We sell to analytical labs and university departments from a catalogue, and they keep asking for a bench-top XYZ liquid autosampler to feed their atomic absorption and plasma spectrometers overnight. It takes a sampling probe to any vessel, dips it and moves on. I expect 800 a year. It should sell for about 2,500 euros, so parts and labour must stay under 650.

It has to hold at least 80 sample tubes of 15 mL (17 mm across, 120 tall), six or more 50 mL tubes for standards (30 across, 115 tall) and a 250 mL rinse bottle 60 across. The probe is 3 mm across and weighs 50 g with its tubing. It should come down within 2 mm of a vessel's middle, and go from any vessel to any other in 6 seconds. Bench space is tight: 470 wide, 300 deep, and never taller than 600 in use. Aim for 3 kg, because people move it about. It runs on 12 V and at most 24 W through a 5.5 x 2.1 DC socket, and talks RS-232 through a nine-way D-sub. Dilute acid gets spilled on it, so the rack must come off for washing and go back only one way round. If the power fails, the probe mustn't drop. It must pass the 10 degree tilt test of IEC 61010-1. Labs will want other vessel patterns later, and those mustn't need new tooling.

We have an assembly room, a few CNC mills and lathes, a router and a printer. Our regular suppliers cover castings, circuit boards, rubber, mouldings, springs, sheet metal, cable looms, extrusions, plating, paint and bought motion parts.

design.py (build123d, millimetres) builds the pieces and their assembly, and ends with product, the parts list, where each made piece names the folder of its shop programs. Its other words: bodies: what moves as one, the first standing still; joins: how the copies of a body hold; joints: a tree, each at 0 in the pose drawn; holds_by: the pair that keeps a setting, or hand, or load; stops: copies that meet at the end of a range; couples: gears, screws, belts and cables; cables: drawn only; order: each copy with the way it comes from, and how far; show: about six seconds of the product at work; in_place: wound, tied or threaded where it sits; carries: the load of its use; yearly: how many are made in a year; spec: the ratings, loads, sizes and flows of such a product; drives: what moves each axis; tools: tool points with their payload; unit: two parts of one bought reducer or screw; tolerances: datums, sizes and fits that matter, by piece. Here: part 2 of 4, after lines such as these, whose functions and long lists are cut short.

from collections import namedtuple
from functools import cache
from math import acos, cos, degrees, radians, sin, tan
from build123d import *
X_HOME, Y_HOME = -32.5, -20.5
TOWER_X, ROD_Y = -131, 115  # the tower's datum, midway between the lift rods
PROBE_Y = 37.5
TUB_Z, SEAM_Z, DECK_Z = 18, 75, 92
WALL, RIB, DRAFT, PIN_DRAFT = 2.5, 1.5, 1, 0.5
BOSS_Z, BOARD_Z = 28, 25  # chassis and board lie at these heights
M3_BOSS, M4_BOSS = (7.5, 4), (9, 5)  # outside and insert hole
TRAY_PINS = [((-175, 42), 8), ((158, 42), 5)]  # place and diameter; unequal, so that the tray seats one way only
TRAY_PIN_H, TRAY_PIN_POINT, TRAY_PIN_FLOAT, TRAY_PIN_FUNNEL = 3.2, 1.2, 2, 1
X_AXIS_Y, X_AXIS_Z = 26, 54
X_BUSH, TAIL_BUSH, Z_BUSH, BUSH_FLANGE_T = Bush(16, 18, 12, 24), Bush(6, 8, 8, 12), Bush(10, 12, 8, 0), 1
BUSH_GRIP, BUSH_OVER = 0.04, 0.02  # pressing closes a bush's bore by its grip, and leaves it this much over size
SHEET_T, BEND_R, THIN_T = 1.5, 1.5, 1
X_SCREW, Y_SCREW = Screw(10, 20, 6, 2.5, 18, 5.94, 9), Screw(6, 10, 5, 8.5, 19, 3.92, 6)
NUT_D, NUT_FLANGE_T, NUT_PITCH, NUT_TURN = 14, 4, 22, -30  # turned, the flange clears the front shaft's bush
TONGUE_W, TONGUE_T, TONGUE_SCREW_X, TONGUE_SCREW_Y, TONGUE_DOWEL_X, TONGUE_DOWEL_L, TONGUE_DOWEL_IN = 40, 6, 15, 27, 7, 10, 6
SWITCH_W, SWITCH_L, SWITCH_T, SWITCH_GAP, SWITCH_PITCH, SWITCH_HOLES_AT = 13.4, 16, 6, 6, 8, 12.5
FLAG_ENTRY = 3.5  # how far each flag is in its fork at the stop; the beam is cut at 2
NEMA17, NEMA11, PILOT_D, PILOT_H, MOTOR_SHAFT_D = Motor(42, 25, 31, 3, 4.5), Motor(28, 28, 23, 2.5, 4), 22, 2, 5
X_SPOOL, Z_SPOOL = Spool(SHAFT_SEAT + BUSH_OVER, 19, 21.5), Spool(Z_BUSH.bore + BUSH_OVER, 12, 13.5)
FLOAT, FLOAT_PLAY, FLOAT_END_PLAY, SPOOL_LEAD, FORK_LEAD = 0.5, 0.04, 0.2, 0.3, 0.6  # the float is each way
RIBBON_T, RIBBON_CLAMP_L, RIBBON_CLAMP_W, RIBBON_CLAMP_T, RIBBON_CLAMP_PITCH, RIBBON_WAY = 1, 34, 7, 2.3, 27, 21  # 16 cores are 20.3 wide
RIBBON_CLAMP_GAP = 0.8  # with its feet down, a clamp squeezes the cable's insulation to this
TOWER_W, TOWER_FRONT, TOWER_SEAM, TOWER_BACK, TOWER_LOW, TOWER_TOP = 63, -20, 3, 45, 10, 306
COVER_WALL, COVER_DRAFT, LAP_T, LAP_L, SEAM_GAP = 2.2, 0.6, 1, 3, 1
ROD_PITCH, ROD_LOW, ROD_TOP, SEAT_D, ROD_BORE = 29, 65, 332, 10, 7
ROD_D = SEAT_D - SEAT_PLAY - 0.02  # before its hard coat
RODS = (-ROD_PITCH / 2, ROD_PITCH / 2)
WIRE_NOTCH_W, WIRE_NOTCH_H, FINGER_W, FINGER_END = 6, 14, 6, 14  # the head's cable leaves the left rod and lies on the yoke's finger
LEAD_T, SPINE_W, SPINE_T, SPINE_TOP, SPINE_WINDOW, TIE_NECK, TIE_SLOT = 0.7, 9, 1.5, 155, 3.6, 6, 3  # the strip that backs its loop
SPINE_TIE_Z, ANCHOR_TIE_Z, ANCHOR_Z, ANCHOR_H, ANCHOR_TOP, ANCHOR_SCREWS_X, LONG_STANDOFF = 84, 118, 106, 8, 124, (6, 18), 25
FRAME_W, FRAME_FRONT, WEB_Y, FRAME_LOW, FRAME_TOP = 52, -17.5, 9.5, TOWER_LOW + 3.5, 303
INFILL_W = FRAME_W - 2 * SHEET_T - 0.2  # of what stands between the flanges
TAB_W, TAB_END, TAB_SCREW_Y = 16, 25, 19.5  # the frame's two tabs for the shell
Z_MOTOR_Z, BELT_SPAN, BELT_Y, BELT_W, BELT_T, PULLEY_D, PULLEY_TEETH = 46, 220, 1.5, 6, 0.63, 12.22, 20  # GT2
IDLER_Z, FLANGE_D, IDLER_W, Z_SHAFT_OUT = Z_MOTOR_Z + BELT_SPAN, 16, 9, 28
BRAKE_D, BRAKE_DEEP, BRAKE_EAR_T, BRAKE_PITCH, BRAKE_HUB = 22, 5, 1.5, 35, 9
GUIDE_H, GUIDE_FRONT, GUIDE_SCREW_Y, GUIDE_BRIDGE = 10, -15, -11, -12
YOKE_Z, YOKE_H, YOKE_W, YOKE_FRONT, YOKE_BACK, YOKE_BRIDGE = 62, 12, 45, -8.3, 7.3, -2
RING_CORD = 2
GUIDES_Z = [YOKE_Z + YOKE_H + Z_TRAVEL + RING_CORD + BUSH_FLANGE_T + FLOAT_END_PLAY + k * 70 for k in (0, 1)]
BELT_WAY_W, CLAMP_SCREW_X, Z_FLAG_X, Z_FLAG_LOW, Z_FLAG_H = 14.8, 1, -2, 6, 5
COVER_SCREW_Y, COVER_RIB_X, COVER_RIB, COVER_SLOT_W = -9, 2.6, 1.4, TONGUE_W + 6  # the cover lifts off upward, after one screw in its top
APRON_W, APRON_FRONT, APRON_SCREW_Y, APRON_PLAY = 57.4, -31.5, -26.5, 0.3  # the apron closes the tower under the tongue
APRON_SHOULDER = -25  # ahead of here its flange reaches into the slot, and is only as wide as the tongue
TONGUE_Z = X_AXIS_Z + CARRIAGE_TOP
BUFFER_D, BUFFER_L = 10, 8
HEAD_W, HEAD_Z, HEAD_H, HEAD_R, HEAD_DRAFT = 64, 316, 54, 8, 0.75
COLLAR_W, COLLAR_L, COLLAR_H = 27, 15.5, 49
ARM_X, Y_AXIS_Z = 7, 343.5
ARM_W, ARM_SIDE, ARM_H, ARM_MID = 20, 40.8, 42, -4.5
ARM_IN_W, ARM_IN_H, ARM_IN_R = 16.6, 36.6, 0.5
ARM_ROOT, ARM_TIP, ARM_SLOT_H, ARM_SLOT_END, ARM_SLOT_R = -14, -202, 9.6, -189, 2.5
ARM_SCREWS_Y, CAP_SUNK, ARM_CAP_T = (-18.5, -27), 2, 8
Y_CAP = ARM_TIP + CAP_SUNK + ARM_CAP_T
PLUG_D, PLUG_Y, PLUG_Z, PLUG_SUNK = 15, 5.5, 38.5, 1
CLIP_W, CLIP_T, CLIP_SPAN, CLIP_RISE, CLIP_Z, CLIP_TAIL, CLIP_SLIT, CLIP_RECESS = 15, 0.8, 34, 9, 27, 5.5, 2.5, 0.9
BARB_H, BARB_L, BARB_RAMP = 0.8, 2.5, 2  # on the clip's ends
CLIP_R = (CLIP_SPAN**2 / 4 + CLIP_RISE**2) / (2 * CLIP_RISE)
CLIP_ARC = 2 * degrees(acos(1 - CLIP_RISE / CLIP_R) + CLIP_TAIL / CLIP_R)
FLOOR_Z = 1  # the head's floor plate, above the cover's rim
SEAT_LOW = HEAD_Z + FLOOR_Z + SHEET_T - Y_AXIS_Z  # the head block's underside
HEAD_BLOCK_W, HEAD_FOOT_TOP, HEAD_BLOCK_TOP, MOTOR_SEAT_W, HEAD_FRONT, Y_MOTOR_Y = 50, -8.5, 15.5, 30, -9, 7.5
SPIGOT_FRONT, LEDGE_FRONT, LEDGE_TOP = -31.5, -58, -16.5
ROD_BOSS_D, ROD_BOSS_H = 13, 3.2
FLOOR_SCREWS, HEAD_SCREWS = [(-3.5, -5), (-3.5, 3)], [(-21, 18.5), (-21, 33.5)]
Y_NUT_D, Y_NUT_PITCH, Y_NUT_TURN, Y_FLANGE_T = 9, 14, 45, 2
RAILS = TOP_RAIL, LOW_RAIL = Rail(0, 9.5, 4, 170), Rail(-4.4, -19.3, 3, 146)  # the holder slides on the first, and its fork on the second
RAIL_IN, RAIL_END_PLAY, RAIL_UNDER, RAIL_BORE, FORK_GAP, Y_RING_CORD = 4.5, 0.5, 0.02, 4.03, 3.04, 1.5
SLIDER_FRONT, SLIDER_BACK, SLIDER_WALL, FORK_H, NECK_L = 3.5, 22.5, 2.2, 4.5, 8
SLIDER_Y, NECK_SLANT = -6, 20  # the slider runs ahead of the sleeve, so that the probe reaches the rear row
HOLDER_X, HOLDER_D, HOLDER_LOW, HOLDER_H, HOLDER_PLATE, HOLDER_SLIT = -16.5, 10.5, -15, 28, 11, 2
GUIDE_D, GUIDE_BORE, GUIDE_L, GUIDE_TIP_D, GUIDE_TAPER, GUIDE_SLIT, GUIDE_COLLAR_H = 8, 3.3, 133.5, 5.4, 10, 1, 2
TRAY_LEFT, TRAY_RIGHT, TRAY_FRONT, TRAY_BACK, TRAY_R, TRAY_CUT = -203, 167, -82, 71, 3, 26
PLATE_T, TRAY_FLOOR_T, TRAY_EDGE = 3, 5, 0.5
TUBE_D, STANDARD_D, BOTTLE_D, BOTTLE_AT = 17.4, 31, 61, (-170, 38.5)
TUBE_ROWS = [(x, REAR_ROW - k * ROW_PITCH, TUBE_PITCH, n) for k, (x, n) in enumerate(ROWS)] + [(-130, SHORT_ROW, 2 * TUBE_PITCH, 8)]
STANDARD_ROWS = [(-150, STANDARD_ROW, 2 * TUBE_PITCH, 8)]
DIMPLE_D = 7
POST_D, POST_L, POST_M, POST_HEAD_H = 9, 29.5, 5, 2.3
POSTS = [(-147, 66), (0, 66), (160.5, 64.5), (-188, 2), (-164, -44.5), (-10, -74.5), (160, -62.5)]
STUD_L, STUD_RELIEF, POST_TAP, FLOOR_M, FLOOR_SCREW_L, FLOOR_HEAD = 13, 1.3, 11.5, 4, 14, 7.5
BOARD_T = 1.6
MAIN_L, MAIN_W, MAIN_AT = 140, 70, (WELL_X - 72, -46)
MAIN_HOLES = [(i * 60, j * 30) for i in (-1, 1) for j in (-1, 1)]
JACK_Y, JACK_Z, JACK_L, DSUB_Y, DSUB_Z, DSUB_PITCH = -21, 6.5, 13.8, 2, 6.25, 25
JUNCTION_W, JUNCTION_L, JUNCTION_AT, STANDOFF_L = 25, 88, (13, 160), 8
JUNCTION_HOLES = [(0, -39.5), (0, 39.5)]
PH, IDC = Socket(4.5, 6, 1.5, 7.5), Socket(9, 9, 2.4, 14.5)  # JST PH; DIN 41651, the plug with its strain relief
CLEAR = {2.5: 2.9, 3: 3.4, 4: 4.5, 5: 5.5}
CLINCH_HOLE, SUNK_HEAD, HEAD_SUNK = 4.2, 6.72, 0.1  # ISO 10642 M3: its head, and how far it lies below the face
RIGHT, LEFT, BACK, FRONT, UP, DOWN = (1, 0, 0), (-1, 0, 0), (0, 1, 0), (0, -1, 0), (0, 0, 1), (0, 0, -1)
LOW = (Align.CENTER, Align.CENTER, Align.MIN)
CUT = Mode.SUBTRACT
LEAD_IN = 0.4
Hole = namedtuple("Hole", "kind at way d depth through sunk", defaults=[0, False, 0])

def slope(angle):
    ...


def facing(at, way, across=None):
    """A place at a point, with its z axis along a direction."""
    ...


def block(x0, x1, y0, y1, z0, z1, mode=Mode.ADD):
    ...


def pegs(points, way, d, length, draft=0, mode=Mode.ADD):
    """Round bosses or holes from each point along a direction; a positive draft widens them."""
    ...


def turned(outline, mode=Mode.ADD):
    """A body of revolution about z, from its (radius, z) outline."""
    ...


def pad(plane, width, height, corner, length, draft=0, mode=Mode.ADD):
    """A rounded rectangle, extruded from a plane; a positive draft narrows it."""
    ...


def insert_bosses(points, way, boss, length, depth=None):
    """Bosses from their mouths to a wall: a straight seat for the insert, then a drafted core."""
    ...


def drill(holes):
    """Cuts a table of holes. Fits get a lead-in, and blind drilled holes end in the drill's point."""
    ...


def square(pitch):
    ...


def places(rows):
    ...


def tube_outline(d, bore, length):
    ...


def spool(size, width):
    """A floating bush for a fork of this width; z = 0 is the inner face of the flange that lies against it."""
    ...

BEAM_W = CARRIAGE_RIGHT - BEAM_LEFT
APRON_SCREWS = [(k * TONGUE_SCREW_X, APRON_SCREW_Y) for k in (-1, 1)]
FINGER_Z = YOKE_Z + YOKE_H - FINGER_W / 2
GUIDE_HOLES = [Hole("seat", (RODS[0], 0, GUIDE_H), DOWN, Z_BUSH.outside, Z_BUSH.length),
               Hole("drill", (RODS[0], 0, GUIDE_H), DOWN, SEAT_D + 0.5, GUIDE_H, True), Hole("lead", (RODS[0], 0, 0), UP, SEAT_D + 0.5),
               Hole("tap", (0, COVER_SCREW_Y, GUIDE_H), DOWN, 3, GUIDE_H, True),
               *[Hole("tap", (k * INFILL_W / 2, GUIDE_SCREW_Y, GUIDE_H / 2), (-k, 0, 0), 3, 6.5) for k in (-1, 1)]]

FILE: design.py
def make_guide_block():  # the belt and the switch's nuts pass through its open back, and so does the floating bush on its way into the fork
    half, end = Z_SPOOL.fork / 2, RODS[1] + FLOAT
    with BuildPart() as guide:
        with BuildSketch() as outline:
            with Locations((0, (GUIDE_FRONT + WEB_Y) / 2)):
                RectangleRounded(INFILL_W, WEB_Y - GUIDE_FRONT, 2)
            with Locations((0, WEB_Y)):
                RectangleRounded(BELT_WAY_W, 2 * (WEB_Y + half), 2, mode=CUT)
            with Locations((Z_FLAG_X - 2, WEB_Y)):
                RectangleRounded(16, 5.6, 2, mode=CUT)
            with Locations((end, 0)):  # the fork
                Circle(half, mode=CUT)
                Rectangle(end, Z_SPOOL.fork, align=(Align.MAX, Align.CENTER), mode=CUT)
            chamfer(outline.vertices().sort_by_distance((BELT_WAY_W / 2, half, 0))[0], FORK_LEAD)
            with Locations((0, GUIDE_FRONT)):  # takes out the weight between the screws
                RectangleRounded(26, 2 * (GUIDE_BRIDGE - GUIDE_FRONT), 2.5, mode=CUT)
        extrude(amount=GUIDE_H)
        drill(GUIDE_HOLES)
    return guide.part


def make_z_float_bush():
    return spool(Z_SPOOL, GUIDE_H)


YOKE_SEAT = YOKE_Z + YOKE_H - ROD_LOW
ROD_HOLES = [Hole("drill", (0, -ROD_D / 2, YOKE_SEAT / 2), BACK, 2, 2, True)]  # the yoke's cone screw locks and clocks the rod here


def make_lift_rod():
    with BuildPart() as rod:
        turned(tube_outline(ROD_D, ROD_BORE, ROD_TOP - ROD_LOW))
        with BuildSketch(Plane.XZ):  # the head's cable leaves through this notch
            SlotOverall(2 * WIRE_NOTCH_H, WIRE_NOTCH_W, rotation=90)
        extrude(amount=-ROD_D, mode=CUT)
        drill(ROD_HOLES)
    return rod.part


YOKE_HOLES = [*[Hole("seat", (x, 0, YOKE_H), DOWN, SEAT_D, YOKE_SEAT) for x in RODS],
              *[Hole("tap", (x, YOKE_FRONT, YOKE_H - YOKE_SEAT / 2), BACK, 3, 4, True) for x in RODS],
              Hole("tap", (RODS[0], FINGER_END, FINGER_Z - YOKE_Z), FRONT, 3, 5.5),
              Hole("drill", (CLAMP_SCREW_X, YOKE_FRONT, YOKE_H / 2), BACK, CLEAR[3], YOKE_BRIDGE - YOKE_FRONT, True)]


def make_yoke():  # ties the lift rods together and takes the belt clamp
    with BuildPart() as yoke:
        with BuildSketch():
            with Locations((0, (YOKE_FRONT + YOKE_BACK) / 2)):
                RectangleRounded(YOKE_W, YOKE_BACK - YOKE_FRONT, 2)
            with Locations((0.35, YOKE_BACK)):  # the belt clamp's seat; its right wall backs the clamp's jaw
                RectangleRounded(BELT_WAY_W + 1.3, 2 * (YOKE_BACK - YOKE_BRIDGE), 1.5, mode=CUT)
        extrude(amount=YOKE_H)
        # the finger reaches through the frame's web
        block(RODS[0] - FINGER_W / 2, RODS[0] + FINGER_W / 2, YOKE_BACK, FINGER_END, YOKE_H - FINGER_W, YOKE_H)
        drill(YOKE_HOLES)
    return yoke.part


def tie_notches(height):
    """They leave a neck in a strip along y, for a cable tie."""
    with Locations((0, height)), GridLocations(TIE_NECK + SPINE_W, 0, 2, 1):
        Rectangle(SPINE_W, TIE_SLOT, mode=CUT)


def make_cable_spine():  # rises with the yoke and backs the moving leg of the head's cable; origin on the finger's end, y up
    half, top, tie, wall = FINGER_W / 2, SPINE_TOP - FINGER_Z, SPINE_TIE_Z - FINGER_Z, (SPINE_W - FINGER_W) / 2 - 0.1
    with BuildPart() as spine:
        with BuildSketch():
            with Locations((0, (top - half) / 2)):
                Rectangle(SPINE_W, top + half)
            Circle(CLEAR[3] / 2, mode=CUT)
            with Locations((0, half + SPINE_WINDOW / 2)):
                RectangleRounded(FINGER_W, SPINE_WINDOW, 0.5, mode=CUT)
            tie_notches(tie)
        extrude(amount=SPINE_T)
        for side in (-1, 1):  # two cheeks clock it on the finger, and two rails keep the cable on it
            x = side * (SPINE_W - wall) / 2
            pad(Plane((x, 0, 0)), wall, FINGER_W, 0, -2, DRAFT)
            pad(Plane((x, (top + tie + TIE_SLOT) / 2, SPINE_T)), wall, top - tie - TIE_SLOT, 0, 2, DRAFT)
    return spine.part


def make_cable_anchor():  # holds the fixed leg of the head's cable; origin at the root of its tongue, y up
    screws, top = [(RODS[0] - x, 0) for x in ANCHOR_SCREWS_X], ANCHOR_TOP - ANCHOR_Z
    edge, end, half = SPINE_W / 2, screws[-1][0] - ANCHOR_H / 2, ANCHOR_H / 2
    with BuildPart() as anchor:
        with BuildSketch() as outline:
            Polygon((end, -half), (edge, -half), (edge, top), (-edge, top), (-edge, half), (end, half), align=None)
            fillet(outline.vertices(), 1.5)
            with Locations(*screws):
                Circle(CLEAR[3] / 2, mode=CUT)
            tie_notches(ANCHOR_TIE_Z - ANCHOR_Z)
        extrude(amount=SHEET_T)
    return anchor.part


CLAMP_T, CLAMP_GAPS = YOKE_BACK - YOKE_BRIDGE - 0.3, 7  # five whole tooth gaps, and half a one at each end


def belt_clamp_body():
    with BuildPart() as body:
        pad(Plane((1.8, YOKE_BRIDGE, YOKE_H / 2), x_dir=RIGHT, z_dir=BACK), 13, YOKE_H, 0, CLAMP_T, PIN_DRAFT)
        for z, way in ((0, 1), (YOKE_H, -1)):  # the faces that the belt passes through lean more
            split(bisect_by=Plane((0, YOKE_BRIDGE, z), z_dir=(0, -slope(3.5), way)), keep=Keep.TOP)
    return body.part


def make_belt_clamp():  # grips the right strand's teeth and carries the home flag; origin as the yoke's
    inner, depth, back = PULLEY_D / 2, BELT_W + 1, CLAMP_T
    on_bridge = Plane((0, YOKE_BRIDGE, YOKE_H / 2), x_dir=RIGHT, z_dir=BACK)
    with BuildPart() as clamp:
        add(belt_clamp_body())
        with BuildSketch(on_bridge):  # the belt's slot, with GT2 tooth gaps from end to end
            with Locations((inner + BELT_T / 2 + 0.025, 0)):
                Rectangle(BELT_T + 0.15, YOKE_H + 2)
            with Locations((inner - 0.25, 0)), GridLocations(0, 2, 1, CLAMP_GAPS):
                SlotOverall(1.3, 1.1)
        extrude(amount=depth, mode=CUT)
        for z in (2.2, YOKE_H - 2.2):  # cored out round the screw's boss
            pad(on_bridge.shift_origin((0.3, YOKE_BRIDGE, z)), 6.4, 1.4, 0, depth, PIN_DRAFT, CUT)
        pad(on_bridge.shift_origin((-2.8, YOKE_BRIDGE, YOKE_H / 2)), 1.4, 4.4, 0, depth, PIN_DRAFT, CUT)
        pegs([(CLAMP_SCREW_X, YOKE_BRIDGE, YOKE_H / 2)], BACK, 2.3, back, mode=CUT)
        pad(on_bridge.shift_origin((Z_FLAG_X, YOKE_BRIDGE, Z_FLAG_LOW + Z_FLAG_H / 2)).offset(back), 2, Z_FLAG_H, 0, WEB_Y + SHEET_T + SWITCH_T - 0.5 - YOKE_BRIDGE - back, DRAFT)
        chamfer([e for e in clamp.edges().filter_by(Axis.Z) if e.center().X > 8 and e.center().Y < YOKE_BRIDGE + 0.1], 0.9)
    return clamp.part


@cache
def tower_body(way, inset=0):
    """The outside of the rear shell (way 1) or front cover (way -1), or with an inset the room in it. The cover's room is open below."""
    start = TOWER_SEAM + way * (SEAM_GAP / 2 - (LAP_L if inset else 0))
    depth = abs((TOWER_BACK if way > 0 else TOWER_FRONT) - start) - inset
    low, high = TOWER_LOW + way * inset, TOWER_TOP - inset
    with BuildPart() as body:
        pad(Plane((0, start, (low + high) / 2), x_dir=RIGHT, z_dir=(0, way, 0)), TOWER_W - 2 * inset, high - low, 0, depth, COVER_DRAFT)
        if way > 0:
            fillet(body.edges().group_by(Axis.Y)[-1].sort_by(Axis.Z)[0], 5 - inset)
        fillet([e for e in body.edges() if abs(e.center().Y - start) > 1 and (abs(e.center().X) > 1 or way < 0 or e.center().Z > TOWER_TOP - 5)], 0.6 if inset else 1.5)
    return body.part


def rod_ways(mode=CUT):
    """Openings for the lift rods in the cover's top, flared toward the seam."""
    r = SEAT_D / 2 + 0.6
    with BuildSketch(Plane.XY.offset(TOWER_TOP + 1)) as ways:
        with Locations(*[(x, 0) for x in RODS]):
            Circle(r)
            Polygon((0.05 - r, -0.5), (r - 0.05, -0.5), (r + 0.5, 7), (-r - 0.5, 7), align=None)
    extrude(ways.sketch, -COVER_WALL - 2, mode=mode)


def lap(step, start, above, mode=Mode.ADD):
    """The lap at the seam, or its rebate: set in by a step at the sides and below, and running out at the top."""
    low, high = TOWER_LOW + step, TOWER_TOP + above
    pad(Plane((0, start, (low + high) / 2), x_dir=RIGHT, z_dir=BACK), TOWER_W - 2 * step, high - low, 0, LAP_L, mode=mode)


REBATE_STEP = COVER_WALL - LAP_T - 0.15
SHELL_IN = (TAB_SCREW_Y - TOWER_SEAM - SEAM_GAP / 2) * slope(COVER_DRAFT)
SHELL_HOLES = [Hole("drill", (0, TAB_SCREW_Y, z), way, CLEAR[3], COVER_WALL + 0.1, True, SUNK_HEAD + 2 * HEAD_SUNK)
               for z, way in ((TOWER_LOW + SHELL_IN, UP), (TOWER_TOP - SHELL_IN, DOWN))]  # underneath and under the head


def shell_moulding():
    with BuildPart() as shell:
        add(tower_body(1))
        add(tower_body(1, COVER_WALL), mode=CUT)
        lap(REBATE_STEP, TOWER_SEAM, 1, CUT)  # the cover slides up and down in this rebate
    return shell.part


def make_tower_shell():
    with BuildPart() as shell:
        add(shell_moulding())
        drill(SHELL_HOLES)
    return shell.part


COVER_SEAT, COVER_TOP = GUIDES_Z[1] + GUIDE_H, TOWER_TOP - (TOWER_SEAM - SEAM_GAP / 2 - COVER_SCREW_Y) * slope(COVER_DRAFT)
COVER_HOLE = Hole("drill", (0, COVER_SCREW_Y, COVER_TOP), DOWN, CLEAR[3], COVER_WALL + 0.1, True, SUNK_HEAD + 2 * HEAD_SUNK)  # under the head


def cover_moulding():
    inside, slot_top, half = TOWER_FRONT + COVER_WALL, TONGUE_Z + TONGUE_T + 4, APRON_W / 2 + APRON_PLAY
    seat = COVER_SEAT - (GUIDE_BRIDGE - inside) * slope(PIN_DRAFT)
    with BuildPart() as cover:
        add(tower_body(-1))
        lap(COVER_WALL - LAP_T, TOWER_SEAM - SEAM_GAP / 2, -0.3)
        add(tower_body(-1, COVER_WALL), mode=CUT)
        rod_ways()
        # the slot for the tongue and the flat cable runs out below, where the apron's bend passes under the wall
        pad(Plane((0, inside, slot_top / 2), x_dir=RIGHT, z_dir=FRONT), COVER_SLOT_W, slot_top, 1.5, COVER_WALL, mode=CUT)
        block(-half, half, TOWER_FRONT, inside + 1, TOWER_LOW, TOWER_LOW + 2 * THIN_T + APRON_PLAY, CUT)
        # two ribs beside the screw stand on the upper guide block
        for side in (-1, 1):
            pad(Plane((side * COVER_RIB_X, inside, seat + 1), x_dir=RIGHT, z_dir=BACK), COVER_RIB, 2, 0, COVER_SCREW_Y + SUNK_HEAD / 2 - inside, PIN_DRAFT)
    return cover.part


def make_tower_cover():
    with BuildPart() as cover:
        add(cover_moulding())
        drill([COVER_HOLE])
    return cover.part


APRON_FACE, APRON_BACK = TOWER_FRONT - APRON_PLAY, TOWER_SEAM - SEAM_GAP / 2

def make_tower_apron():  # hangs under the tongue, holds the cover's lower end back, and is the tower's floor as far as the seam
    half = THIN_T / 2
    with BuildPart() as apron:
        with BuildSketch(Plane.YZ):
            with BuildLine():
                FilletPolyline((APRON_FRONT, TONGUE_Z - half), (APRON_FACE - half, TONGUE_Z - half), (APRON_FACE - half, TOWER_LOW + half),
                               (APRON_BACK, TOWER_LOW + half), radius=THIN_T + half)
            trace(line_width=THIN_T)
        extrude(amount=APRON_W / 2, both=True)
        for side in (-1, 1):
            block(side * TONGUE_W / 2, side * APRON_W / 2, APRON_FRONT, APRON_SHOULDER, TONGUE_Z - THIN_T, TONGUE_Z, CUT)
        pegs([(x, y, TONGUE_Z) for x, y in APRON_SCREWS], DOWN, CLINCH_HOLE, THIN_T, mode=CUT)
    return apron.part


# ================================================================ head and arm
SPIGOT_W, SPIGOT_H = ARM_IN_W - 0.3, ARM_IN_H - 0.5
SPIGOT_LOW = ARM_MID - ARM_IN_H / 2
Y_SWITCH_Y = LEDGE_FRONT + 0.5
Y_MOTOR_SCREWS = square(NEMA11.pitch)[::3]  # two opposite corners; the right rod stands before a third
RAIL_START, SPIGOT_LEAD = Y_CAP - RAIL_IN, 0.6
LEAD_WAY = ((-4.8, SPIGOT_FRONT, LEDGE_TOP + SWITCH_T / 2), (0, cos(radians(7)), -sin(radians(7))))
ROD_BOSS_LOW = SEAT_LOW - ROD_BOSS_H
HEAD_BLOCK_HOLES = [
    Hole("seat", (0, Y_MOTOR_Y, 0), FRONT, PILOT_D, PILOT_H + 0.5),  # NEMA 11 pilot
    Hole("pocket", (0, Y_MOTOR_Y, 0), FRONT, 19, Y_MOTOR_Y - HEAD_FRONT - 4),
    Hole("drill", (0, Y_MOTOR_Y, 0), FRONT, 11, Y_MOTOR_Y - SPIGOT_FRONT, True),
    *[Hole("ream", (rail.x, face, rail.z), BACK, rail.d, RAIL_START + rail.length + RAIL_END_PLAY - face) for rail, face in zip(RAILS, (SPIGOT_FRONT, LEDGE_FRONT))],
    *[Hole("drill", (x, Y_MOTOR_Y, z), FRONT, CLEAR[2.5], Y_MOTOR_Y - HEAD_FRONT, True) for x, z in Y_MOTOR_SCREWS],
    *[Hole("seat", (x - ARM_X, 0, ROD_BOSS_LOW), UP, SEAT_D, ROD_TOP - Y_AXIS_Z - ROD_BOSS_LOW) for x in RODS],
    Hole("drill", (RODS[0] - ARM_X, 0, ROD_BOSS_LOW), UP, ROD_BORE, HEAD_FOOT_TOP - ROD_BOSS_LOW, True),
    *[Hole("tap", (x - ARM_X, y, SEAT_LOW), UP, 3, 6) for x, y in FLOOR_SCREWS],
    *[Hole("tap", (0, y, SPIGOT_LOW), UP, 3, 7) for y in ARM_SCREWS_Y],
    *[Hole("tap", (k * SWITCH_PITCH / 2, Y_SWITCH_Y + SWITCH_HOLES_AT, SPIGOT_LOW), UP, 3, LEDGE_TOP - SPIGOT_LOW, True) for k in (-1, 1)],
    *[Hole("tap", (k * HEAD_BLOCK_W / 2 - ARM_X, 0, SEAT_LOW + 7), (-k, 0, 0), 4, 6.5, True) for k in (-1, 1)],
    Hole("drill", Vector(LEAD_WAY[0]) - Vector(LEAD_WAY[1]) * 0.3, LEAD_WAY[1], 4.8, Y_MOTOR_Y - SPIGOT_FRONT + 1, True)]


def make_head_block():  # sits on the rods, carries the Y motor and plugs into the arm
    left, right, seat = -HEAD_BLOCK_W / 2 - ARM_X, HEAD_BLOCK_W / 2 - ARM_X, MOTOR_SEAT_W / 2
    with BuildPart() as head:
        with BuildSketch(Plane.XZ.offset(-Y_MOTOR_Y)) as outline:
            Polygon((left, SEAT_LOW), (right, SEAT_LOW), (right, HEAD_BLOCK_TOP), (-seat, HEAD_BLOCK_TOP), (-seat, HEAD_FOOT_TOP), (left, HEAD_FOOT_TOP), align=None)
            fillet([v for v in outline.vertices() if (v.X, v.Y) == (-seat, HEAD_FOOT_TOP)], 3)
            fillet([v for v in outline.vertices() if v.Y == HEAD_BLOCK_TOP or (v.X, v.Y) == (left, HEAD_FOOT_TOP)], 1.5)
        extrude(amount=Y_MOTOR_Y - HEAD_FRONT)
        pad(Plane((0, HEAD_FRONT, SPIGOT_LOW + SPIGOT_H / 2), x_dir=RIGHT, z_dir=FRONT), SPIGOT_W, SPIGOT_H, 1, HEAD_FRONT - SPIGOT_FRONT)
        pad(Plane((0, SPIGOT_FRONT, (SPIGOT_LOW + LEDGE_TOP) / 2), x_dir=RIGHT, z_dir=FRONT), SPIGOT_W, LEDGE_TOP - SPIGOT_LOW, 1, SPIGOT_FRONT - LEDGE_FRONT)
        # lead-ins for the arm: round the ledge, and along the spigot's top
        chamfer(head.edges().group_by(Axis.Y)[0], SPIGOT_LEAD)
        with Locations(Pos(0, SPIGOT_FRONT, SPIGOT_LOW + SPIGOT_H) * Rot(45, 0, 0)):
            Box(ARM_IN_W, 3, 2 * SPIGOT_LEAD * sin(radians(45)), mode=CUT)
        pegs([(x - ARM_X, 0, SEAT_LOW) for x in RODS], DOWN, ROD_BOSS_D, ROD_BOSS_H)
        drill(HEAD_BLOCK_HOLES)
    return head.part


def make_head_floor():  # origin between the lift rods
    inset = COVER_WALL + 0.4
    with BuildPart() as floor:
        with BuildSketch():
            with Locations((0, (TOWER_FRONT + TOWER_BACK) / 2)):
                RectangleRounded(HEAD_W - 2 * inset, TOWER_BACK - TOWER_FRONT - 2 * inset, 1.5)
            with Locations((ARM_X, TOWER_FRONT)):
                RectangleRounded(ARM_W + 1, 2 * (ARM_ROOT - TOWER_FRONT + 0.3), 1, mode=CUT)
            for spots, d in (([(x, 0) for x in RODS], ROD_BOSS_D + 0.4), (FLOOR_SCREWS, CLEAR[3]), (HEAD_SCREWS, CLEAR[4])):
                with Locations(*spots):
                    Circle(d / 2, mode=CUT)
        extrude(amount=SHEET_T)
    return floor.part


@cache
def head_body(inset=0):
    """The head's outside with its collar, or with an inset the room in it, which is open to the front."""
    with BuildPart() as body:
        pad(Plane((0, (TOWER_FRONT + TOWER_BACK) / 2, 0)), HEAD_W - 2 * inset, TOWER_BACK - TOWER_FRONT - 2 * inset, 0, HEAD_H - inset, HEAD_DRAFT)
        fillet(body.faces().sort_by(Axis.Z)[-1].edges().sort_by(Axis.Y)[-1], HEAD_R - inset)
        fillet([e for e in body.edges() if e.center().Z > 1 and (abs(e.center().X) > 1 or e.center().Y < 0)], 0.6 if inset else 1.2)
    front, back = TOWER_FRONT - COLLAR_L - (3 if inset else 0), TOWER_FRONT + 5
    with BuildPart() as collar:
        pad(Plane((ARM_X, (front + back) / 2, 0)), COLLAR_W + 0.6 - 2 * inset, back - front, 0, COLLAR_H - inset, COVER_DRAFT)
        if not inset:
            fillet([e for e in collar.edges() if e.center().Z > 1 and e.center().Y < back - 2], 1)
    with BuildPart() as head:
        add([body.part, collar.part])
        if not inset:  # the blend at the collar's root
            fillet([e for e in head.edges() if 0 < (c := e.center()).Y - TOWER_FRONT < 1 and abs(c.X - ARM_X) < COLLAR_W / 2 + 1 and 1 < c.Z < COLLAR_H + 1], 2)
    return head.part


def plug_hole(length, mode=CUT):
    pegs([(COVER_WALL + 1.5 - HEAD_W / 2, PLUG_Y, PLUG_Z)], LEFT, PLUG_D, length, mode=mode)


def clip_slits(length, mode=CUT):
    """The barbed ends of the tube clip snap into these."""
    inside = TOWER_BACK - COVER_WALL - 1.6
    for k in (-1, 1):
        z = CLIP_Z + k * (CLIP_SPAN / 2 + 0.45)
        block(-CLIP_W / 2 - 0.3, CLIP_W / 2 + 0.3, inside, inside + length, z - CLIP_SLIT / 2, z + CLIP_SLIT / 2, mode)


def clip_recess(length, mode=CUT):
    """A shallow bed for the tube clip, from slit to slit."""
    reach, floor = CLIP_SPAN / 2 + 0.45 + CLIP_SLIT / 2, TOWER_BACK - CLIP_RECESS
    block(-CLIP_W / 2 - 0.3, CLIP_W / 2 + 0.3, floor, floor + length, CLIP_Z - reach, CLIP_Z + reach, mode)


def make_head_cover():
    """Origin between the lift rods, level with the rim."""
    roof, block_top = HEAD_H - COVER_WALL, Y_AXIS_Z + HEAD_BLOCK_TOP - HEAD_Z
    with BuildPart() as cover:
        add(head_body())
        add(head_body(COVER_WALL), mode=CUT)
        plug_hole(COVER_WALL + 1.5)
        clip_slits(COVER_WALL + 1.6)
        clip_recess(CLIP_RECESS)
        # bosses for the screws from below, and ribs that rest on the head block
        insert_bosses([(x, y, FLOOR_Z + SHEET_T) for x, y in HEAD_SCREWS], UP, M4_BOSS, roof - FLOOR_Z - SHEET_T)
        for k in (-1, 1):
            pad(Plane((ARM_X + k * 10, (HEAD_FRONT + Y_MOTOR_Y) / 2, roof)), RIB, Y_MOTOR_Y - HEAD_FRONT - 2, 0, block_top - roof, PIN_DRAFT)
    return cover.part


def make_head_plug():
    """Glued into the cover from inside; its face is z = 0."""
    r, neck = PLUG_D / 2 - 0.08, COVER_WALL - PLUG_SUNK + 0.15
    with BuildPart() as plug:
        turned([(0, 0), (r - 0.3, 0), (r, -0.3), (r, -neck), (r + 1.5, -neck), (r + 1.5, -neck - 1.2), (r - 1.3, -neck - 1.2), (r - 1.5, -1.4), (0, -1.4)])
    return plug.part


CLIP_MID = CLIP_R - CLIP_T / 2
CLIP_L = radians(CLIP_ARC) * CLIP_MID
CLIP_SLOT_AT, CLIP_NOTCH_AT, CLIP_NOTCH_R = 4.1, CLIP_L / 2 - 3.5, 4.8


def clip_slots():
    """A T-slot for the capillary in each edge of the strip, whose length lies along x."""
    with BuildSketch() as slots:
        with GridLocations(0, CLIP_W - 6, 1, 2):
            Rectangle(5.5, 1.6)
        with GridLocations(0, CLIP_W - 2, 1, 2):
            Rectangle(1.2, 4)
    return slots.sketch


def barb_ramps(way):
    """What is cut from the corners of one end, which lies at x = 0, to lead its barbs in."""
    with BuildSketch() as ramps:
        for k in (-1, 1):
            low, high = k * CLIP_W / 2, k * (CLIP_W / 2 + BARB_H)
            with BuildLine():
                Polyline((-way * 2 * BARB_RAMP, 2 * high - low), (way * BARB_RAMP, 2 * low - high), (way * BARB_RAMP, 2 * high - low), close=True)
            make_face()
    return ramps.sketch


def make_tube_clip():
    """A bowed strip about the z axis, its crown toward +x."""
    on_strip = lambda along: Rot(0, 0, degrees(along / CLIP_MID)) * Plane.YZ.offset(CLIP_MID).location
    with BuildPart() as clip:
        barb = degrees(BARB_L / CLIP_MID)
        for start, arc, width in ((0, CLIP_ARC, CLIP_W), (0, barb, CLIP_W + 2 * BARB_H), (CLIP_ARC - barb, barb, CLIP_W + 2 * BARB_H)):
            with BuildSketch(Plane.XZ.rotated((0, 0, start - CLIP_ARC / 2))):
                with Locations((CLIP_MID, 0)):
                    Rectangle(CLIP_T, width)
            revolve(axis=Axis.Z, revolution_arc=arc)
        for k in (-1, 1):
            extrude(on_strip(k * CLIP_L / 2) * barb_ramps(k), 2, both=True, mode=CUT)
            extrude(on_strip(k * CLIP_SLOT_AT) * clip_slots(), 2, both=True, mode=CUT)
            with Locations(on_strip(k * CLIP_NOTCH_AT)):  # a notch in each end
                Cylinder(CLIP_NOTCH_R, 4, mode=CUT)
    return clip.part


def arm_section():
    """The extrusion, about its own middle: flat sides, crowned top and bottom."""
    w, side = ARM_W / 2, ARM_SIDE / 2
    with BuildSketch() as section:
        with BuildLine():
            for k in (-1, 1):
                Line((k * w, -side), (k * w, side))
                ThreePointArc((-w, k * side), (0, k * ARM_H / 2), (w, k * side))
        make_face()
        fillet(section.vertices(), 0.6)
        RectangleRounded(ARM_IN_W, ARM_IN_H, ARM_IN_R, mode=CUT)
    return section.sketch


ARM_HOLES = [Hole("drill", (0, y, ARM_MID - ARM_H / 2), UP, CLEAR[3], 3, True) for y in ARM_SCREWS_Y]
CAP_SCREW_HOLE = Hole("drill", (0, Y_CAP - ARM_CAP_T / 2, ARM_MID - ARM_H / 2), UP, CLEAR[3], 3, True, SUNK_HEAD + 2 * HEAD_SUNK)


def make_arm():
    with BuildPart() as arm:
        extrude(Plane((0, ARM_ROOT, ARM_MID), x_dir=RIGHT, z_dir=FRONT) * arm_section(), ARM_ROOT - ARM_TIP)
        pad(Plane((-ARM_IN_W / 2, ARM_SLOT_END + 100, 0), x_dir=BACK, z_dir=LEFT), 200, ARM_SLOT_H, ARM_SLOT_R, 3, mode=CUT)
        drill([*ARM_HOLES, CAP_SCREW_HOLE])
    return arm.part


ARM_CAP_BORES = [((0, 0, 0), 4, 5.5), *[((rail.x, 0, rail.z), rail.d, RAIL_IN + RAIL_END_PLAY) for rail in RAILS]]  # the screw's tail runs dry in the first
ARM_CAP_HOLES = [*[Hole(kind, at, FRONT, d, depth) for kind in ("pocket", "lead") for at, d, depth in ARM_CAP_BORES],
                 Hole("tap", (0, -ARM_CAP_T / 2, SPIGOT_LOW), UP, 3, 8.5)]


def make_arm_cap():  # its inner face is y = 0
    with BuildPart() as cap:
        pad(Plane((0, 0, SPIGOT_LOW + SPIGOT_H / 2), x_dir=RIGHT, z_dir=FRONT), SPIGOT_W, SPIGOT_H, 0.6, ARM_CAP_T)
        chamfer(cap.edges().group_by(Axis.Y)[-1], LEAD_IN)
        drill(ARM_CAP_HOLES)
    return cap.part


SLIDER_L, NUT_FACE, FORK_TOP = SLIDER_FRONT + SLIDER_BACK, SLIDER_Y + SLIDER_BACK, LOW_RAIL.z + LOW_RAIL.d / 2 + 0.5
PLATE_X = -ARM_W / 2 - 0.5
NECK_FACE = Plane((PLATE_X, 0, 0), z_dir=(-1, -slope(NECK_SLANT), 0))  # the neck's front, which slants from the plate to the slider
Y_NUT_SCREWS = [(k * Y_NUT_PITCH / 2 * cos(radians(Y_NUT_TURN)), k * Y_NUT_PITCH / 2 * sin(radians(Y_NUT_TURN))) for k in (-1, 1)]
HOLDER_HOLES = [Hole("ream", (0, NUT_FACE, 0), FRONT, Y_NUT_D, SLIDER_L, True),
                Hole("ream", (TOP_RAIL.x, NUT_FACE, TOP_RAIL.z), FRONT, RAIL_BORE, SLIDER_L, True),
                Hole("ream", (HOLDER_X, 0, HOLDER_LOW + HOLDER_H - 0.1), DOWN, GUIDE_D - 0.09, HOLDER_H, True),
                *[Hole("drill", (x, NUT_FACE, z), FRONT, 1.7, 9) for x, z in Y_NUT_SCREWS]]


def holder_slit():
    """Makes the sleeve a spring, so that the guide goes in by hand and slides up if it meets something."""
    block(HOLDER_X - HOLDER_SLIT / 2, HOLDER_X + HOLDER_SLIT / 2, -HOLDER_D, 0, HOLDER_LOW, HOLDER_LOW + HOLDER_H, CUT)


def holder_body():  # the sleeve outside the arm and its neck through the slot
    def rib(x0, x1, z0, z1, front, back, y=SLIDER_Y):
        for way, length in ((FRONT, front), (BACK, back)):
            if length:
                pad(Plane(((x0 + x1) / 2, y, (z0 + z1) / 2), x_dir=RIGHT, z_dir=way), abs(x1 - x0), abs(z1 - z0), 0, length, PIN_DRAFT)

    wall, fork = SLIDER_WALL, FORK_GAP / 2 + 2
    flag_z, flag_end = LEDGE_TOP + SWITCH_T / 2 + 0.3, Y_SWITCH_Y + ROD_Y + FLAG_ENTRY - PROBE_Y + Y_HOME
    with BuildPart() as holder:
        # neck and slider
        for k in (-1, 1):
            rib(PLATE_X - 1, -4, k * 2, k * (2 + wall), 0, NECK_L - SLIDER_Y)
        split(bisect_by=NECK_FACE, keep=Keep.BOTTOM)
        for way, length in ((FRONT, SLIDER_FRONT), (BACK, SLIDER_BACK)):
            pegs([(0, SLIDER_Y, 0)], way, Y_NUT_D + 2 * wall, length, -PIN_DRAFT)
            pegs([(TOP_RAIL.x, SLIDER_Y, TOP_RAIL.z)], way, TOP_RAIL.d + 3.6, length, -PIN_DRAFT)
        pegs([(x, SLIDER_Y, z) for x, z in Y_NUT_SCREWS], BACK, 5, SLIDER_BACK, -PIN_DRAFT)
        # the leg down to the fork, with the flag on its back
        rib(-wall / 2, wall / 2, FORK_TOP + 1, -Y_NUT_D / 2 - 1, SLIDER_FRONT, SLIDER_FRONT)
        rib(LOW_RAIL.x - fork, wall / 2, FORK_TOP + 0.3, FORK_TOP + wall, SLIDER_FRONT, SLIDER_FRONT)
        for k in (-1, 1):
            rib(LOW_RAIL.x + k * (FORK_GAP / 2 - 0.3), LOW_RAIL.x + k * fork, FORK_TOP - FORK_H, FORK_TOP + 1, SLIDER_FRONT, SLIDER_FRONT)
        rib(-0.9, 0.9, flag_z - 2.5, flag_z + 2.5, 0, flag_end - SLIDER_Y)
        # plate and sleeve
        rib(PLATE_X - 2, PLATE_X, HOLDER_LOW, HOLDER_LOW + HOLDER_H, HOLDER_PLATE / 2, NECK_L, y=0)
        pegs([(HOLDER_X, 0, HOLDER_LOW + 0.1)], UP, HOLDER_D, HOLDER_H - 0.2)
    return holder.part


def make_probe_holder():
    with BuildPart() as holder:
        add(holder_body())
        drill(HOLDER_HOLES)
        holder_slit()
        block(LOW_RAIL.x - FORK_GAP / 2, LOW_RAIL.x + FORK_GAP / 2, SLIDER_Y - SLIDER_FRONT, SLIDER_Y + SLIDER_FRONT, FORK_TOP - FORK_H, FORK_TOP + 0.2, CUT)
    return holder.part


def make_probe_guide():
    """Its top is z = 0. The 3 mm probe, an accessory, slides through the bore with 0.3 of play, and its O-ring rests on the top."""
    r = GUIDE_D / 2
    with BuildPart() as guide:
        turned([(GUIDE_BORE / 2, 0), (r - 0.3, 0), (r, -0.3), (r, GUIDE_TAPER - GUIDE_L), (GUIDE_TIP_D / 2, -GUIDE_L), (GUIDE_BORE / 2, -GUIDE_L)])
        block(-GUIDE_SLIT / 2, GUIDE_SLIT / 2, -r, r, -GUIDE_L, GUIDE_TAPER - 1 - GUIDE_L, CUT)
    return guide.part


GUIDE_COLLAR_D, GUIDE_COLLAR_BORE = 10, GUIDE_D - 0.06


def guide_collar_outline():
    bore, r = GUIDE_COLLAR_BORE / 2, GUIDE_COLLAR_D / 2
    return [(bore, 0), (r, 0), (r, GUIDE_COLLAR_H - 0.5), (r - 0.5, GUIDE_COLLAR_H), (bore, GUIDE_COLLAR_H)]


def make_guide_collar():
    with BuildPart() as collar:
        turned(guide_collar_outline())
    return collar.part


# ================================================================ tray
def tray_plate_outline():
    """The bottle's place breaks through the rear left corner."""
    with BuildSketch() as outline:
        with Locations(((TRAY_LEFT + TRAY_RIGHT) / 2, (TRAY_FRONT + TRAY_BACK) / 2)):
            RectangleRounded(TRAY_RIGHT - TRAY_LEFT, TRAY_BACK - TRAY_FRONT, TRAY_R)
        with Locations(BOTTLE_AT):
            Circle(BOTTLE_D / 2, mode=CUT)
            Rectangle(BOTTLE_D, BOTTLE_D, align=(Align.MAX, Align.MIN), mode=CUT)
        fillet([v for v in outline.vertices() if v.X < BOTTLE_AT[0] + 1 and v.Y > BOTTLE_AT[1] - 1], 0.8)
    return outline.sketch


def make_tray_plate():
    with BuildPart() as plate:
        extrude(tray_plate_outline(), PLATE_T)
        chamfer(plate.edges().filter_by(Plane.XY), TRAY_EDGE)
        for rows, d in ((TUBE_ROWS, TUBE_D), (STANDARD_ROWS, STANDARD_D)):
            with Locations(*[(x, y, PLATE_T) for x, y in places(rows)]):
                CounterSinkHole(d / 2, d / 2 + TRAY_EDGE, counter_sink_angle=90)
        pegs([(x, y, 0) for x, y in POSTS], UP, POST_M + 0.3, PLATE_T, mode=CUT)
    return plate.part


def tray_floor_outline():
    with BuildSketch() as outline:
        with Locations(((TRAY_LEFT + TRAY_RIGHT) / 2, (TRAY_FRONT + TRAY_BACK) / 2)):
            Rectangle(TRAY_RIGHT - TRAY_LEFT, TRAY_BACK - TRAY_FRONT)
        chamfer(outline.vertices().group_by(Axis.X)[0], TRAY_CUT)
        fillet(outline.vertices(), TRAY_R)
    return outline.sketch


TRAY_FLOOR_HOLES = [Hole("drill", (x, y, 0), UP, CLEAR[FLOOR_M], TRAY_FLOOR_T, True, FLOOR_HEAD + 4 * HEAD_SUNK) for x, y in POSTS]
PIN_SEAT_DEPTH = TRAY_PIN_H + 0.3


def pin_seats():  # the second pin floats along the tray
    (first, large), (second, small) = TRAY_PINS
    with BuildSketch() as seats:
        with Locations(first):
            Circle(large / 2 + 0.2)
        with Locations(second):
            SlotCenterToCenter(TRAY_PIN_FLOAT, small + 0.4)
    return seats.sketch


def make_tray_floor():
    with BuildPart() as floor:
        extrude(tray_floor_outline(), TRAY_FLOOR_T)
        chamfer(floor.edges().filter_by(Plane.XY), TRAY_EDGE)
        with Locations(*[facing((x, y, TRAY_FLOOR_T), DOWN) for x, y in places(TUBE_ROWS)]):  # dimples centre the tubes' tips
            Cone(DIMPLE_D / 2, 0, DIMPLE_D / 2 * slope(30), align=LOW, mode=CUT)
        extrude(pin_seats(), PIN_SEAT_DEPTH, mode=CUT)
        chamfer([edge for wire in floor.faces().sort_by(Axis.Z)[0].inner_wires() for edge in wire.edges()], TRAY_PIN_FUNNEL)
        drill(TRAY_FLOOR_HOLES)
    return floor.part


POST_TOP, POST_FOOT = Hole("tap", (0, 0, POST_L), DOWN, POST_M, POST_TAP), Hole("tap", (0, 0, 0), UP, FLOOR_M, FLOOR_SCREW_L - TRAY_FLOOR_T + 1.5)


def stud_outline():
    """A threaded end below z = 0, with its relief."""
    r, length = POST_M / 2, STUD_L
    return [(0, -length), (r - 0.6, -length), (r, 0.6 - length), (r, -STUD_RELIEF), (r - 0.6, -STUD_RELIEF), (r - 0.6, 0)]


def make_lower_post():
    with BuildPart() as post:
        Cylinder(POST_D / 2, POST_L, align=LOW)
        drill([POST_TOP, POST_FOOT])
    return post.part


def make_upper_post():
    with BuildPart() as post:
        turned([*stud_outline(), (POST_D / 2, 0), (POST_D / 2, POST_L), (0, POST_L)])
        drill([POST_TOP])
    return post.part


def make_tray_screw():  # its head is plain: a thumb holds it while the post is turned onto it
    r = POST_D / 2
    with BuildPart() as screw:
        turned([*stud_outline(), (r, 0), (r, POST_HEAD_H - 0.5), (r - 0.5, POST_HEAD_H), (0, POST_HEAD_H)])
    return screw.part


# ================================================================ boards
def bare_board(length, width, holes):
    with BuildPart() as board:
        pad(Plane.XY, length, width, 0, BOARD_T)
        pegs([(x, y, 0) for x, y in holes], UP, 3.2, BOARD_T, mode=CUT)
    return board.part


def make_main_board():
    edge = MAIN_L / 2
    with BuildPart() as board:
        add(bare_board(MAIN_L, MAIN_W, MAIN_HOLES + [(edge - 9.1, DSUB_Y + k * DSUB_PITCH / 2) for k in (-1, 1)]))
        with BuildSketch(Plane.XY.shift_origin((edge - JACK_L, JACK_Y, 0))):  # for the DC socket's legs
            with Locations(Rot(0, 0, 90), Pos(6, 0) * Rot(0, 0, 90), Pos(3, 4.7)):
                SlotOverall(3, 1)
        extrude(amount=BOARD_T, mode=CUT)
    return board.part


def make_junction_board():
    return bare_board(JUNCTION_W, JUNCTION_L, JUNCTION_HOLES)


BUTTON = {3: (5.7, 1.65, 2), 4: (7.6, 2.2, 2.5)}  # ISO 7380: head, height, key


def hex_socket(top, key, depth):
    with BuildSketch(Plane.XY.offset(top)) as socket:
        RegularPolygon(key / 2, 6, major_radius=False)
    extrude(socket.sketch, -depth, mode=CUT)


def shank(m, length):
    return [(0, -length), (0.38 * m, -length), (m / 2, 0.12 * m - length), (m / 2, 0)]


@cache
def button_screw(m, length):
    head, height, key = BUTTON[m]
    with BuildPart() as screw:
        with BuildSketch(Plane.XZ):
            with BuildLine():
                Polyline((0.22 * head, height), (0, height), *shank(m, length), (head / 2, 0), (head / 2, 0.15 * height))
                RadiusArc((0.22 * head, height), (head / 2, 0.15 * height), 0.6 * head)
            make_face()
        revolve(axis=Axis.Z)
        hex_socket(height, key, 0.6 * height)
    return screw.part


def plain_screw(m, length, head, height, key):
    with BuildPart() as screw:
        turned([*shank(m, length), (head / 2, 0), (head / 2, height), (0, height)])
        hex_socket(height, key, height / 2)
    return screw.part


def hex_screw(m, length, across, height):
    with BuildPart() as screw:
        turned([*shank(m, length), (0, 0)])
        with BuildSketch():
            RegularPolygon(across / 2, 6, major_radius=False)
        extrude(amount=height)
    return screw.part


@cache
def sunk_screw(m, length, head, key=0):
    """Countersunk, its top at z = 0; without a key it is slotted."""
    with BuildPart() as screw:
        turned([*shank(m, length)[:-1], (m / 2, (m - head) / 2), (head / 2, 0), (0, 0)])
        if key:
            hex_socket(0, key, 1.2)
        else:
            block(-0.5, 0.5, -head, head, -0.9, 0, CUT)
    return screw.part


@cache
def set_screw(m, length, cone=False):
    with BuildPart() as screw:
        turned([(0, -length), (m / 8, -length), (m / 2, 3 * m / 8 - length), (m / 2, 0), (0, 0)] if cone else [*shank(m, length), (0, 0)])
        hex_socket(0, m / 2, 0.39 * length)
    return screw.part


@cache
def ring(bore, outside, low, high):
    with BuildPart() as part:
        turned([(bore / 2, low), (outside / 2, low), (outside / 2, high), (bore / 2, high)])
    return part.part


@cache
def dowel(d, length):
    r = d / 2
    with BuildPart() as pin:
        turned([(0, 0), (r - 0.3, 0), (r, 0.3), (r, length - 0.3), (r - 0.3, length), (0, length)])
    return pin.part


def bush(size):
    """Its body runs from z = 0, and its flange lies below. It is drawn as sold, with its oversize inside and out."""
    flange, bore = BUSH_FLANGE_T if size.flange else 0, size.bore + BUSH_OVER + BUSH_GRIP
    with BuildPart() as part:
        add(ring(bore, size.outside + BUSH_GRIP, 0, size.length - flange))
        if flange:
            add(ring(bore, size.flange, -flange, 0))
    return part.part


SPACER_STUD, SPACER_TAP = 6, 7


def hex_part(m, across, height, stud=0):
    """A lock nut, or with a stud a jack screw or spacer."""
    with BuildPart() as part:
        with BuildSketch():
            RegularPolygon(across / 2, 6, major_radius=False)
        extrude(amount=height)
        pegs([(0, 0, height)], DOWN, m, min(height - 1, SPACER_TAP) if stud else height, mode=CUT)
        if stud:
            pegs([(0, 0, 0)], DOWN, m, stud)
        else:
            add(ring(m, across - 0.5, height, height + 1.5))
    return part.part


def clinch_nut():
    with BuildPart() as nut:
        turned([(1.5, -0.9), (CLINCH_HOLE / 2, -0.9), (CLINCH_HOLE / 2, 0), (3.15, 0), (3.15, 1.5), (1.5, 1.5)])
    return nut.part


def rubber_pad(d, height):
    with BuildPart() as foot:
        turned([(0, 0), (d / 2, 0), (0.42 * d, -height), (0, -height)])
    return foot.part


def buffer_ring(shaft, cord=RING_CORD):
    with BuildPart() as part:
        Torus((shaft + cord) / 2 - 0.01, cord / 2)
    return part.part


def bobbin():
    with BuildPart() as part:
        Cylinder(BUFFER_D / 2, BUFFER_L, align=LOW)
        pegs([(0, 0, 0)], UP, 3, 5.5, mode=CUT)
    return part.part


def motor_case(motor):
    """Its face is z = 0."""
    with BuildPart() as case:
        for low, high, corner in ((0, 6, 3), (6, motor.length - 6, 5), (motor.length - 6, motor.length, 3)):
            with BuildSketch(Plane.XY.offset(-low)) as outline:
                Rectangle(motor.side, motor.side)
                chamfer(outline.vertices(), corner if motor is NEMA17 else corner / 3)
            extrude(amount=low - high)
        Cylinder(PILOT_D / 2 - 0.02, PILOT_H, align=LOW)
        pegs([(0, 0, PILOT_H)], DOWN, MOTOR_SHAFT_D + 0.05, motor.length + PILOT_H, mode=CUT)
        pegs([(0, 0, -5)], DOWN, 0.6 * motor.side + 0.3, motor.length - 10, mode=CUT)
        pegs([(x, y, 0) for x, y in square(motor.pitch)], DOWN, motor.screw, motor.depth, mode=CUT)
    return case.part


def rotor_core(motor, out):
    pegs([(0, 0, out)], DOWN, MOTOR_SHAFT_D, out + motor.length - 1)
    pegs([(0, 0, -5.1)], DOWN, 0.6 * motor.side, motor.length - 10.2)


SHAFT_FLAT = 2  # from the axis


def z_rotor():
    with BuildPart() as rotor:
        rotor_core(NEMA17, Z_SHAFT_OUT)
        block(-3, 3, SHAFT_FLAT, 3, PILOT_H + 2, Z_SHAFT_OUT, CUT)  # the flat for the pulley's set screw and the brake
    return rotor.part


def lead_screw(size, motor):
    """A rolled, right-handed multi-start screw along z. It is its motor's shaft, whose bearings take the thrust; its tail is a journal."""
    r, step, depth, end = size.d / 2, 360 / size.starts, 0.3 * size.lead / size.starts, size.begin + size.turns * size.lead
    with BuildSketch() as section:
        with BuildLine():
            for k in range(size.starts):
                crest = CenterArc((0, 0), r, k * step, 0.3 * step)
                Polyline(crest @ 1, Vector(r - depth, 0).rotate(Axis.Z, (k + 0.65) * step), Vector(r, 0).rotate(Axis.Z, (k + 1) * step))
        make_face()
    turn = Solid.extrude_linear_with_rotation(section.face(), (0, 0, 0), (0, 0, size.lead), 360)
    flanks = [f for f in turn.faces() if f.geom_type != GeomType.PLANE]
    skin = [Pos(0, 0, size.begin + k * size.lead) * f for k in range(size.turns) for f in flanks]
    with BuildPart() as ends:
        rotor_core(motor, PILOT_H)
        pegs([(0, 0, PILOT_H)], UP, min(MOTOR_SHAFT_D, size.d - 2 * depth - 0.2), size.begin - PILOT_H)
        tail = size.journal / 2
        turned([(0, end), (tail, end), (tail, end + size.tail - LEAD_IN), (tail - LEAD_IN, end + size.tail), (0, end + size.tail)])
    with BuildPart() as screw:
        add(Solid(Shell([Pos(0, 0, size.begin) * section.face(), *skin, Pos(0, 0, end) * section.face()])).fix(), clean=False)
        add(ends.part)
    return screw.part

def x_nut():
    with BuildPart() as nut:
        with BuildSketch():
            SlotOverall(NUT_PITCH + 8, 16)
            with GridLocations(NUT_PITCH, 0, 2, 1):
                Circle(CLEAR[3] / 2, mode=CUT)
        extrude(amount=-NUT_FLANGE_T)
        Cylinder(NUT_D / 2 - 0.05, BEAM_W - 1, align=LOW)
        Cylinder(X_SCREW.d / 2 + 0.05, 60, mode=CUT)
    return nut.part


def y_nut():
    with BuildPart() as nut:
        with BuildSketch():
            Circle(Y_NUT_D / 2 + 1.5)
            SlotCenterToCenter(Y_NUT_PITCH, 5, rotation=Y_NUT_TURN)
            with Locations(*Y_NUT_SCREWS):
                Circle(1.2, mode=CUT)
        extrude(amount=-Y_FLANGE_T)
        Cylinder(Y_NUT_D / 2 - 0.03, SLIDER_L - 2, align=LOW)
        Cylinder(Y_SCREW.d / 2 + 0.05, 60, mode=CUT)
    return nut.part


PULLEY_HUB, PULLEY_TRACK = 6.5, BELT_W + 1


def toothed_track():
    with BuildSketch() as track:
        Circle(PULLEY_D / 2)
        with PolarLocations(PULLEY_D / 2 - 0.15, PULLEY_TEETH):
            Circle(0.6, mode=CUT)
    extrude(track.sketch, PULLEY_TRACK / 2, both=True)


def pulley():
    """The belt's middle is z = 0 and the hub points to +z; its set screw stands toward +y."""
    half = PULLEY_TRACK / 2
    with BuildPart() as part:
        toothed_track()
        pegs([(0, 0, half)], UP, FLANGE_D, PULLEY_HUB)
        pegs([(0, 0, -half)], DOWN, FLANGE_D, 1)
        Cylinder(MOTOR_SHAFT_D / 2, 40, mode=CUT)
        pegs([(0, 0, half + PULLEY_HUB / 2)], BACK, 3, FLANGE_D / 2, mode=CUT)
    return part.part


IDLER_RACE = 7  # across the inner rings of its bearings


def idler_wheel():
    """The belt's middle is z = 0."""
    half = PULLEY_TRACK / 2
    with BuildPart() as part:
        toothed_track()
        for z, way in ((half, UP), (-half, DOWN)):
            pegs([(0, 0, z)], way, FLANGE_D + 2, IDLER_W / 2 - half - 0.25)
        Cylinder(IDLER_RACE / 2 + 0.05, 40, mode=CUT)
    return part.part


def brake_case():
    """Its ears seat on z = 0."""
    with BuildPart() as case:
        with BuildSketch():
            SlotCenterToCenter(BRAKE_PITCH, 8)
            with GridLocations(BRAKE_PITCH, 0, 2, 1):
                Circle(CLEAR[3] / 2, mode=CUT)
        extrude(amount=BRAKE_EAR_T)
        pegs([(0, 0, BRAKE_EAR_T)], DOWN, BRAKE_D, BRAKE_DEEP + BRAKE_EAR_T)
        Cylinder(BRAKE_HUB / 2 + 0.05, 40, mode=CUT)
    return case.part


def brake_hub():
    with BuildPart() as hub:
        add(ring(MOTOR_SHAFT_D - 0.02, BRAKE_HUB, -BRAKE_DEEP, BRAKE_EAR_T + 1))
        block(-2, 2, SHAFT_FLAT, 3, -BRAKE_DEEP, BRAKE_EAR_T + 1)
    return hub.part


def belt():
    with BuildPart() as part:
        with BuildSketch():
            SlotCenterToCenter(BELT_SPAN, PULLEY_D + 2 * BELT_T)
            SlotCenterToCenter(BELT_SPAN, PULLEY_D, mode=CUT)
        extrude(amount=BELT_W / 2, both=True)
    return part.part


def home_switch():
    """Lies on z = 0; the tips of its fork are at x = 0, and its lead leaves toward -x."""
    with BuildPart() as switch:
        block(-SWITCH_L, 0, -SWITCH_W / 2, SWITCH_W / 2, 0, SWITCH_T)
        block(-SWITCH_GAP, 0, -SWITCH_GAP / 2, SWITCH_GAP / 2, 0, SWITCH_T, CUT)
        pegs([(-SWITCH_HOLES_AT, k * SWITCH_PITCH / 2, 0) for k in (-1, 1)], UP, 3.2, SWITCH_T, mode=CUT)
    return switch.part


def header_size(ways):
    """Length and section of a JST PH header, or of the 2 x 8 box header."""
    return (28, *IDC) if ways == 16 else (2 * ways + 1.9, *PH)


def header(ways):
    length, width, height, floor, _ = header_size(ways)
    with BuildPart() as part:
        block(-length / 2, length / 2, -width / 2, width / 2, 0, height)
        block(0.8 - length / 2, length / 2 - 0.8, 0.6 - width / 2, width / 2 - 0.6, floor, height, CUT)
        block(-1, 1, 0, width, floor, height, CUT)  # the key's slot
    return part.part


def plug(ways):
    length, width, height, floor, tall = header_size(ways)
    with BuildPart() as part:
        block(0.78 - length / 2, length / 2 - 0.78, 0.58 - width / 2, width / 2 - 0.58, floor, floor + tall)
        block(-0.9, 0.9, 0, width / 2, floor, height)
    return part.part


def dc_socket():
    """On the board, with its mouth at x = 0."""
    with BuildPart() as jack:
        block(-JACK_L, -0.1, -4.5, 4.5, 0, 11)
        pegs([(0, 0, JACK_Z)], LEFT, 6.3, 10, mode=CUT)
        pegs([(-10, 0, JACK_Z)], RIGHT, 2, 8)
    return jack.part


def host_socket():
    """DE-9, on the board, with its flange at x = 0."""
    with BuildPart() as socket:
        block(-12.5, 0, -15.4, 15.4, 0, 2 * DSUB_Z)
        with BuildSketch(Plane.YZ.shift_origin((0, 0, DSUB_Z))) as shell:
            Trapezoid(16.4, 7.9, 80, rotation=180)
            fillet(shell.vertices(), 2)
            with Locations((0, 1.42)), GridLocations(2.77, 0, 5, 1):
                Circle(0.55, mode=CUT)
            with Locations((0, -1.42)), GridLocations(2.77, 0, 4, 1):
                Circle(0.55, mode=CUT)
        extrude(amount=6)
        pegs([(0, k * DSUB_PITCH / 2, DSUB_Z) for k in (-1, 1)], LEFT, 3, 6, mode=CUT)
    return socket.part


def cable_clip(width, height):
    """Stuck down on z = 0; the cables run along y."""
    with BuildPart() as clip:
        block(-width / 2 - 2, width / 2 + 2, -6, 6, 0, height + 2.4)
        block(-width / 2, width / 2 + 2, -6, 6, 1.2, height + 1.2, CUT)
    return clip.part


def ribbon_clamp():
    """Screwed down on z = 0; the flat cable runs along y."""
    with BuildPart() as clamp:
        pad(Plane.XY, RIBBON_CLAMP_L, RIBBON_CLAMP_W, 1, RIBBON_CLAMP_T)
        block(-RIBBON_WAY / 2, RIBBON_WAY / 2, -RIBBON_CLAMP_W, RIBBON_CLAMP_W, 0, RIBBON_CLAMP_GAP, CUT)
        pegs([(k * RIBBON_CLAMP_PITCH / 2, 0, 0) for k in (-1, 1)], UP, CLEAR[3], RIBBON_CLAMP_T, mode=CUT)
    return clamp.part


def cable_tie():
    """Drawn tight round a strip that lies on z = 0 and the cable on it."""
    half, top = TIE_NECK / 2, SPINE_T + LEAD_T
    with BuildPart() as tie:
        block(-half - 1, half + 1, -1.25, 1.25, -1, top + 1)
        block(-half, half, -2, 2, 0, top, CUT)
        block(-2, 2, -2.2, 2.2, top + 1, top + 3.5)
    return tie.part


CONNECTOR_T, CONNECTOR_L, CONNECTOR_PAD = 2.6, 10, 1


def connector(ways):
    """Plug and socket, mated, on their pad; it is stuck down on z = 0, and the wires run along x."""
    with BuildPart() as pair:
        block(0, CONNECTOR_L, -ways / 2 - 0.4, ways / 2 + 0.4, CONNECTOR_PAD, CONNECTOR_PAD + CONNECTOR_T)
        block(0, CONNECTOR_L / 2, -ways / 2 - 0.4, ways / 2 + 0.4, 0, CONNECTOR_PAD)
    return pair.part


# ================================================================ assembly
SEAM, X_AXIS = Pos(0, 0, SEAM_Z), Pos(0, X_AXIS_Y, X_AXIS_Z)
CARRIAGE, TOWER = X_AXIS * Pos(TOWER_X), Pos(TOWER_X, ROD_Y)
HEAD, ARM = TOWER * Pos(0, 0, HEAD_Z), TOWER * Pos(ARM_X, 0, Y_AXIS_Z)
HOLDER = ARM * Pos(0, PROBE_Y - ROD_Y)
TRAY = Pos(0, 0, DECK_Z)
MAIN = Pos(*MAIN_AT, BOARD_Z)
JUNCTION = TOWER * facing((JUNCTION_AT[0], WEB_Y + STANDOFF_L, JUNCTION_AT[1]), BACK)
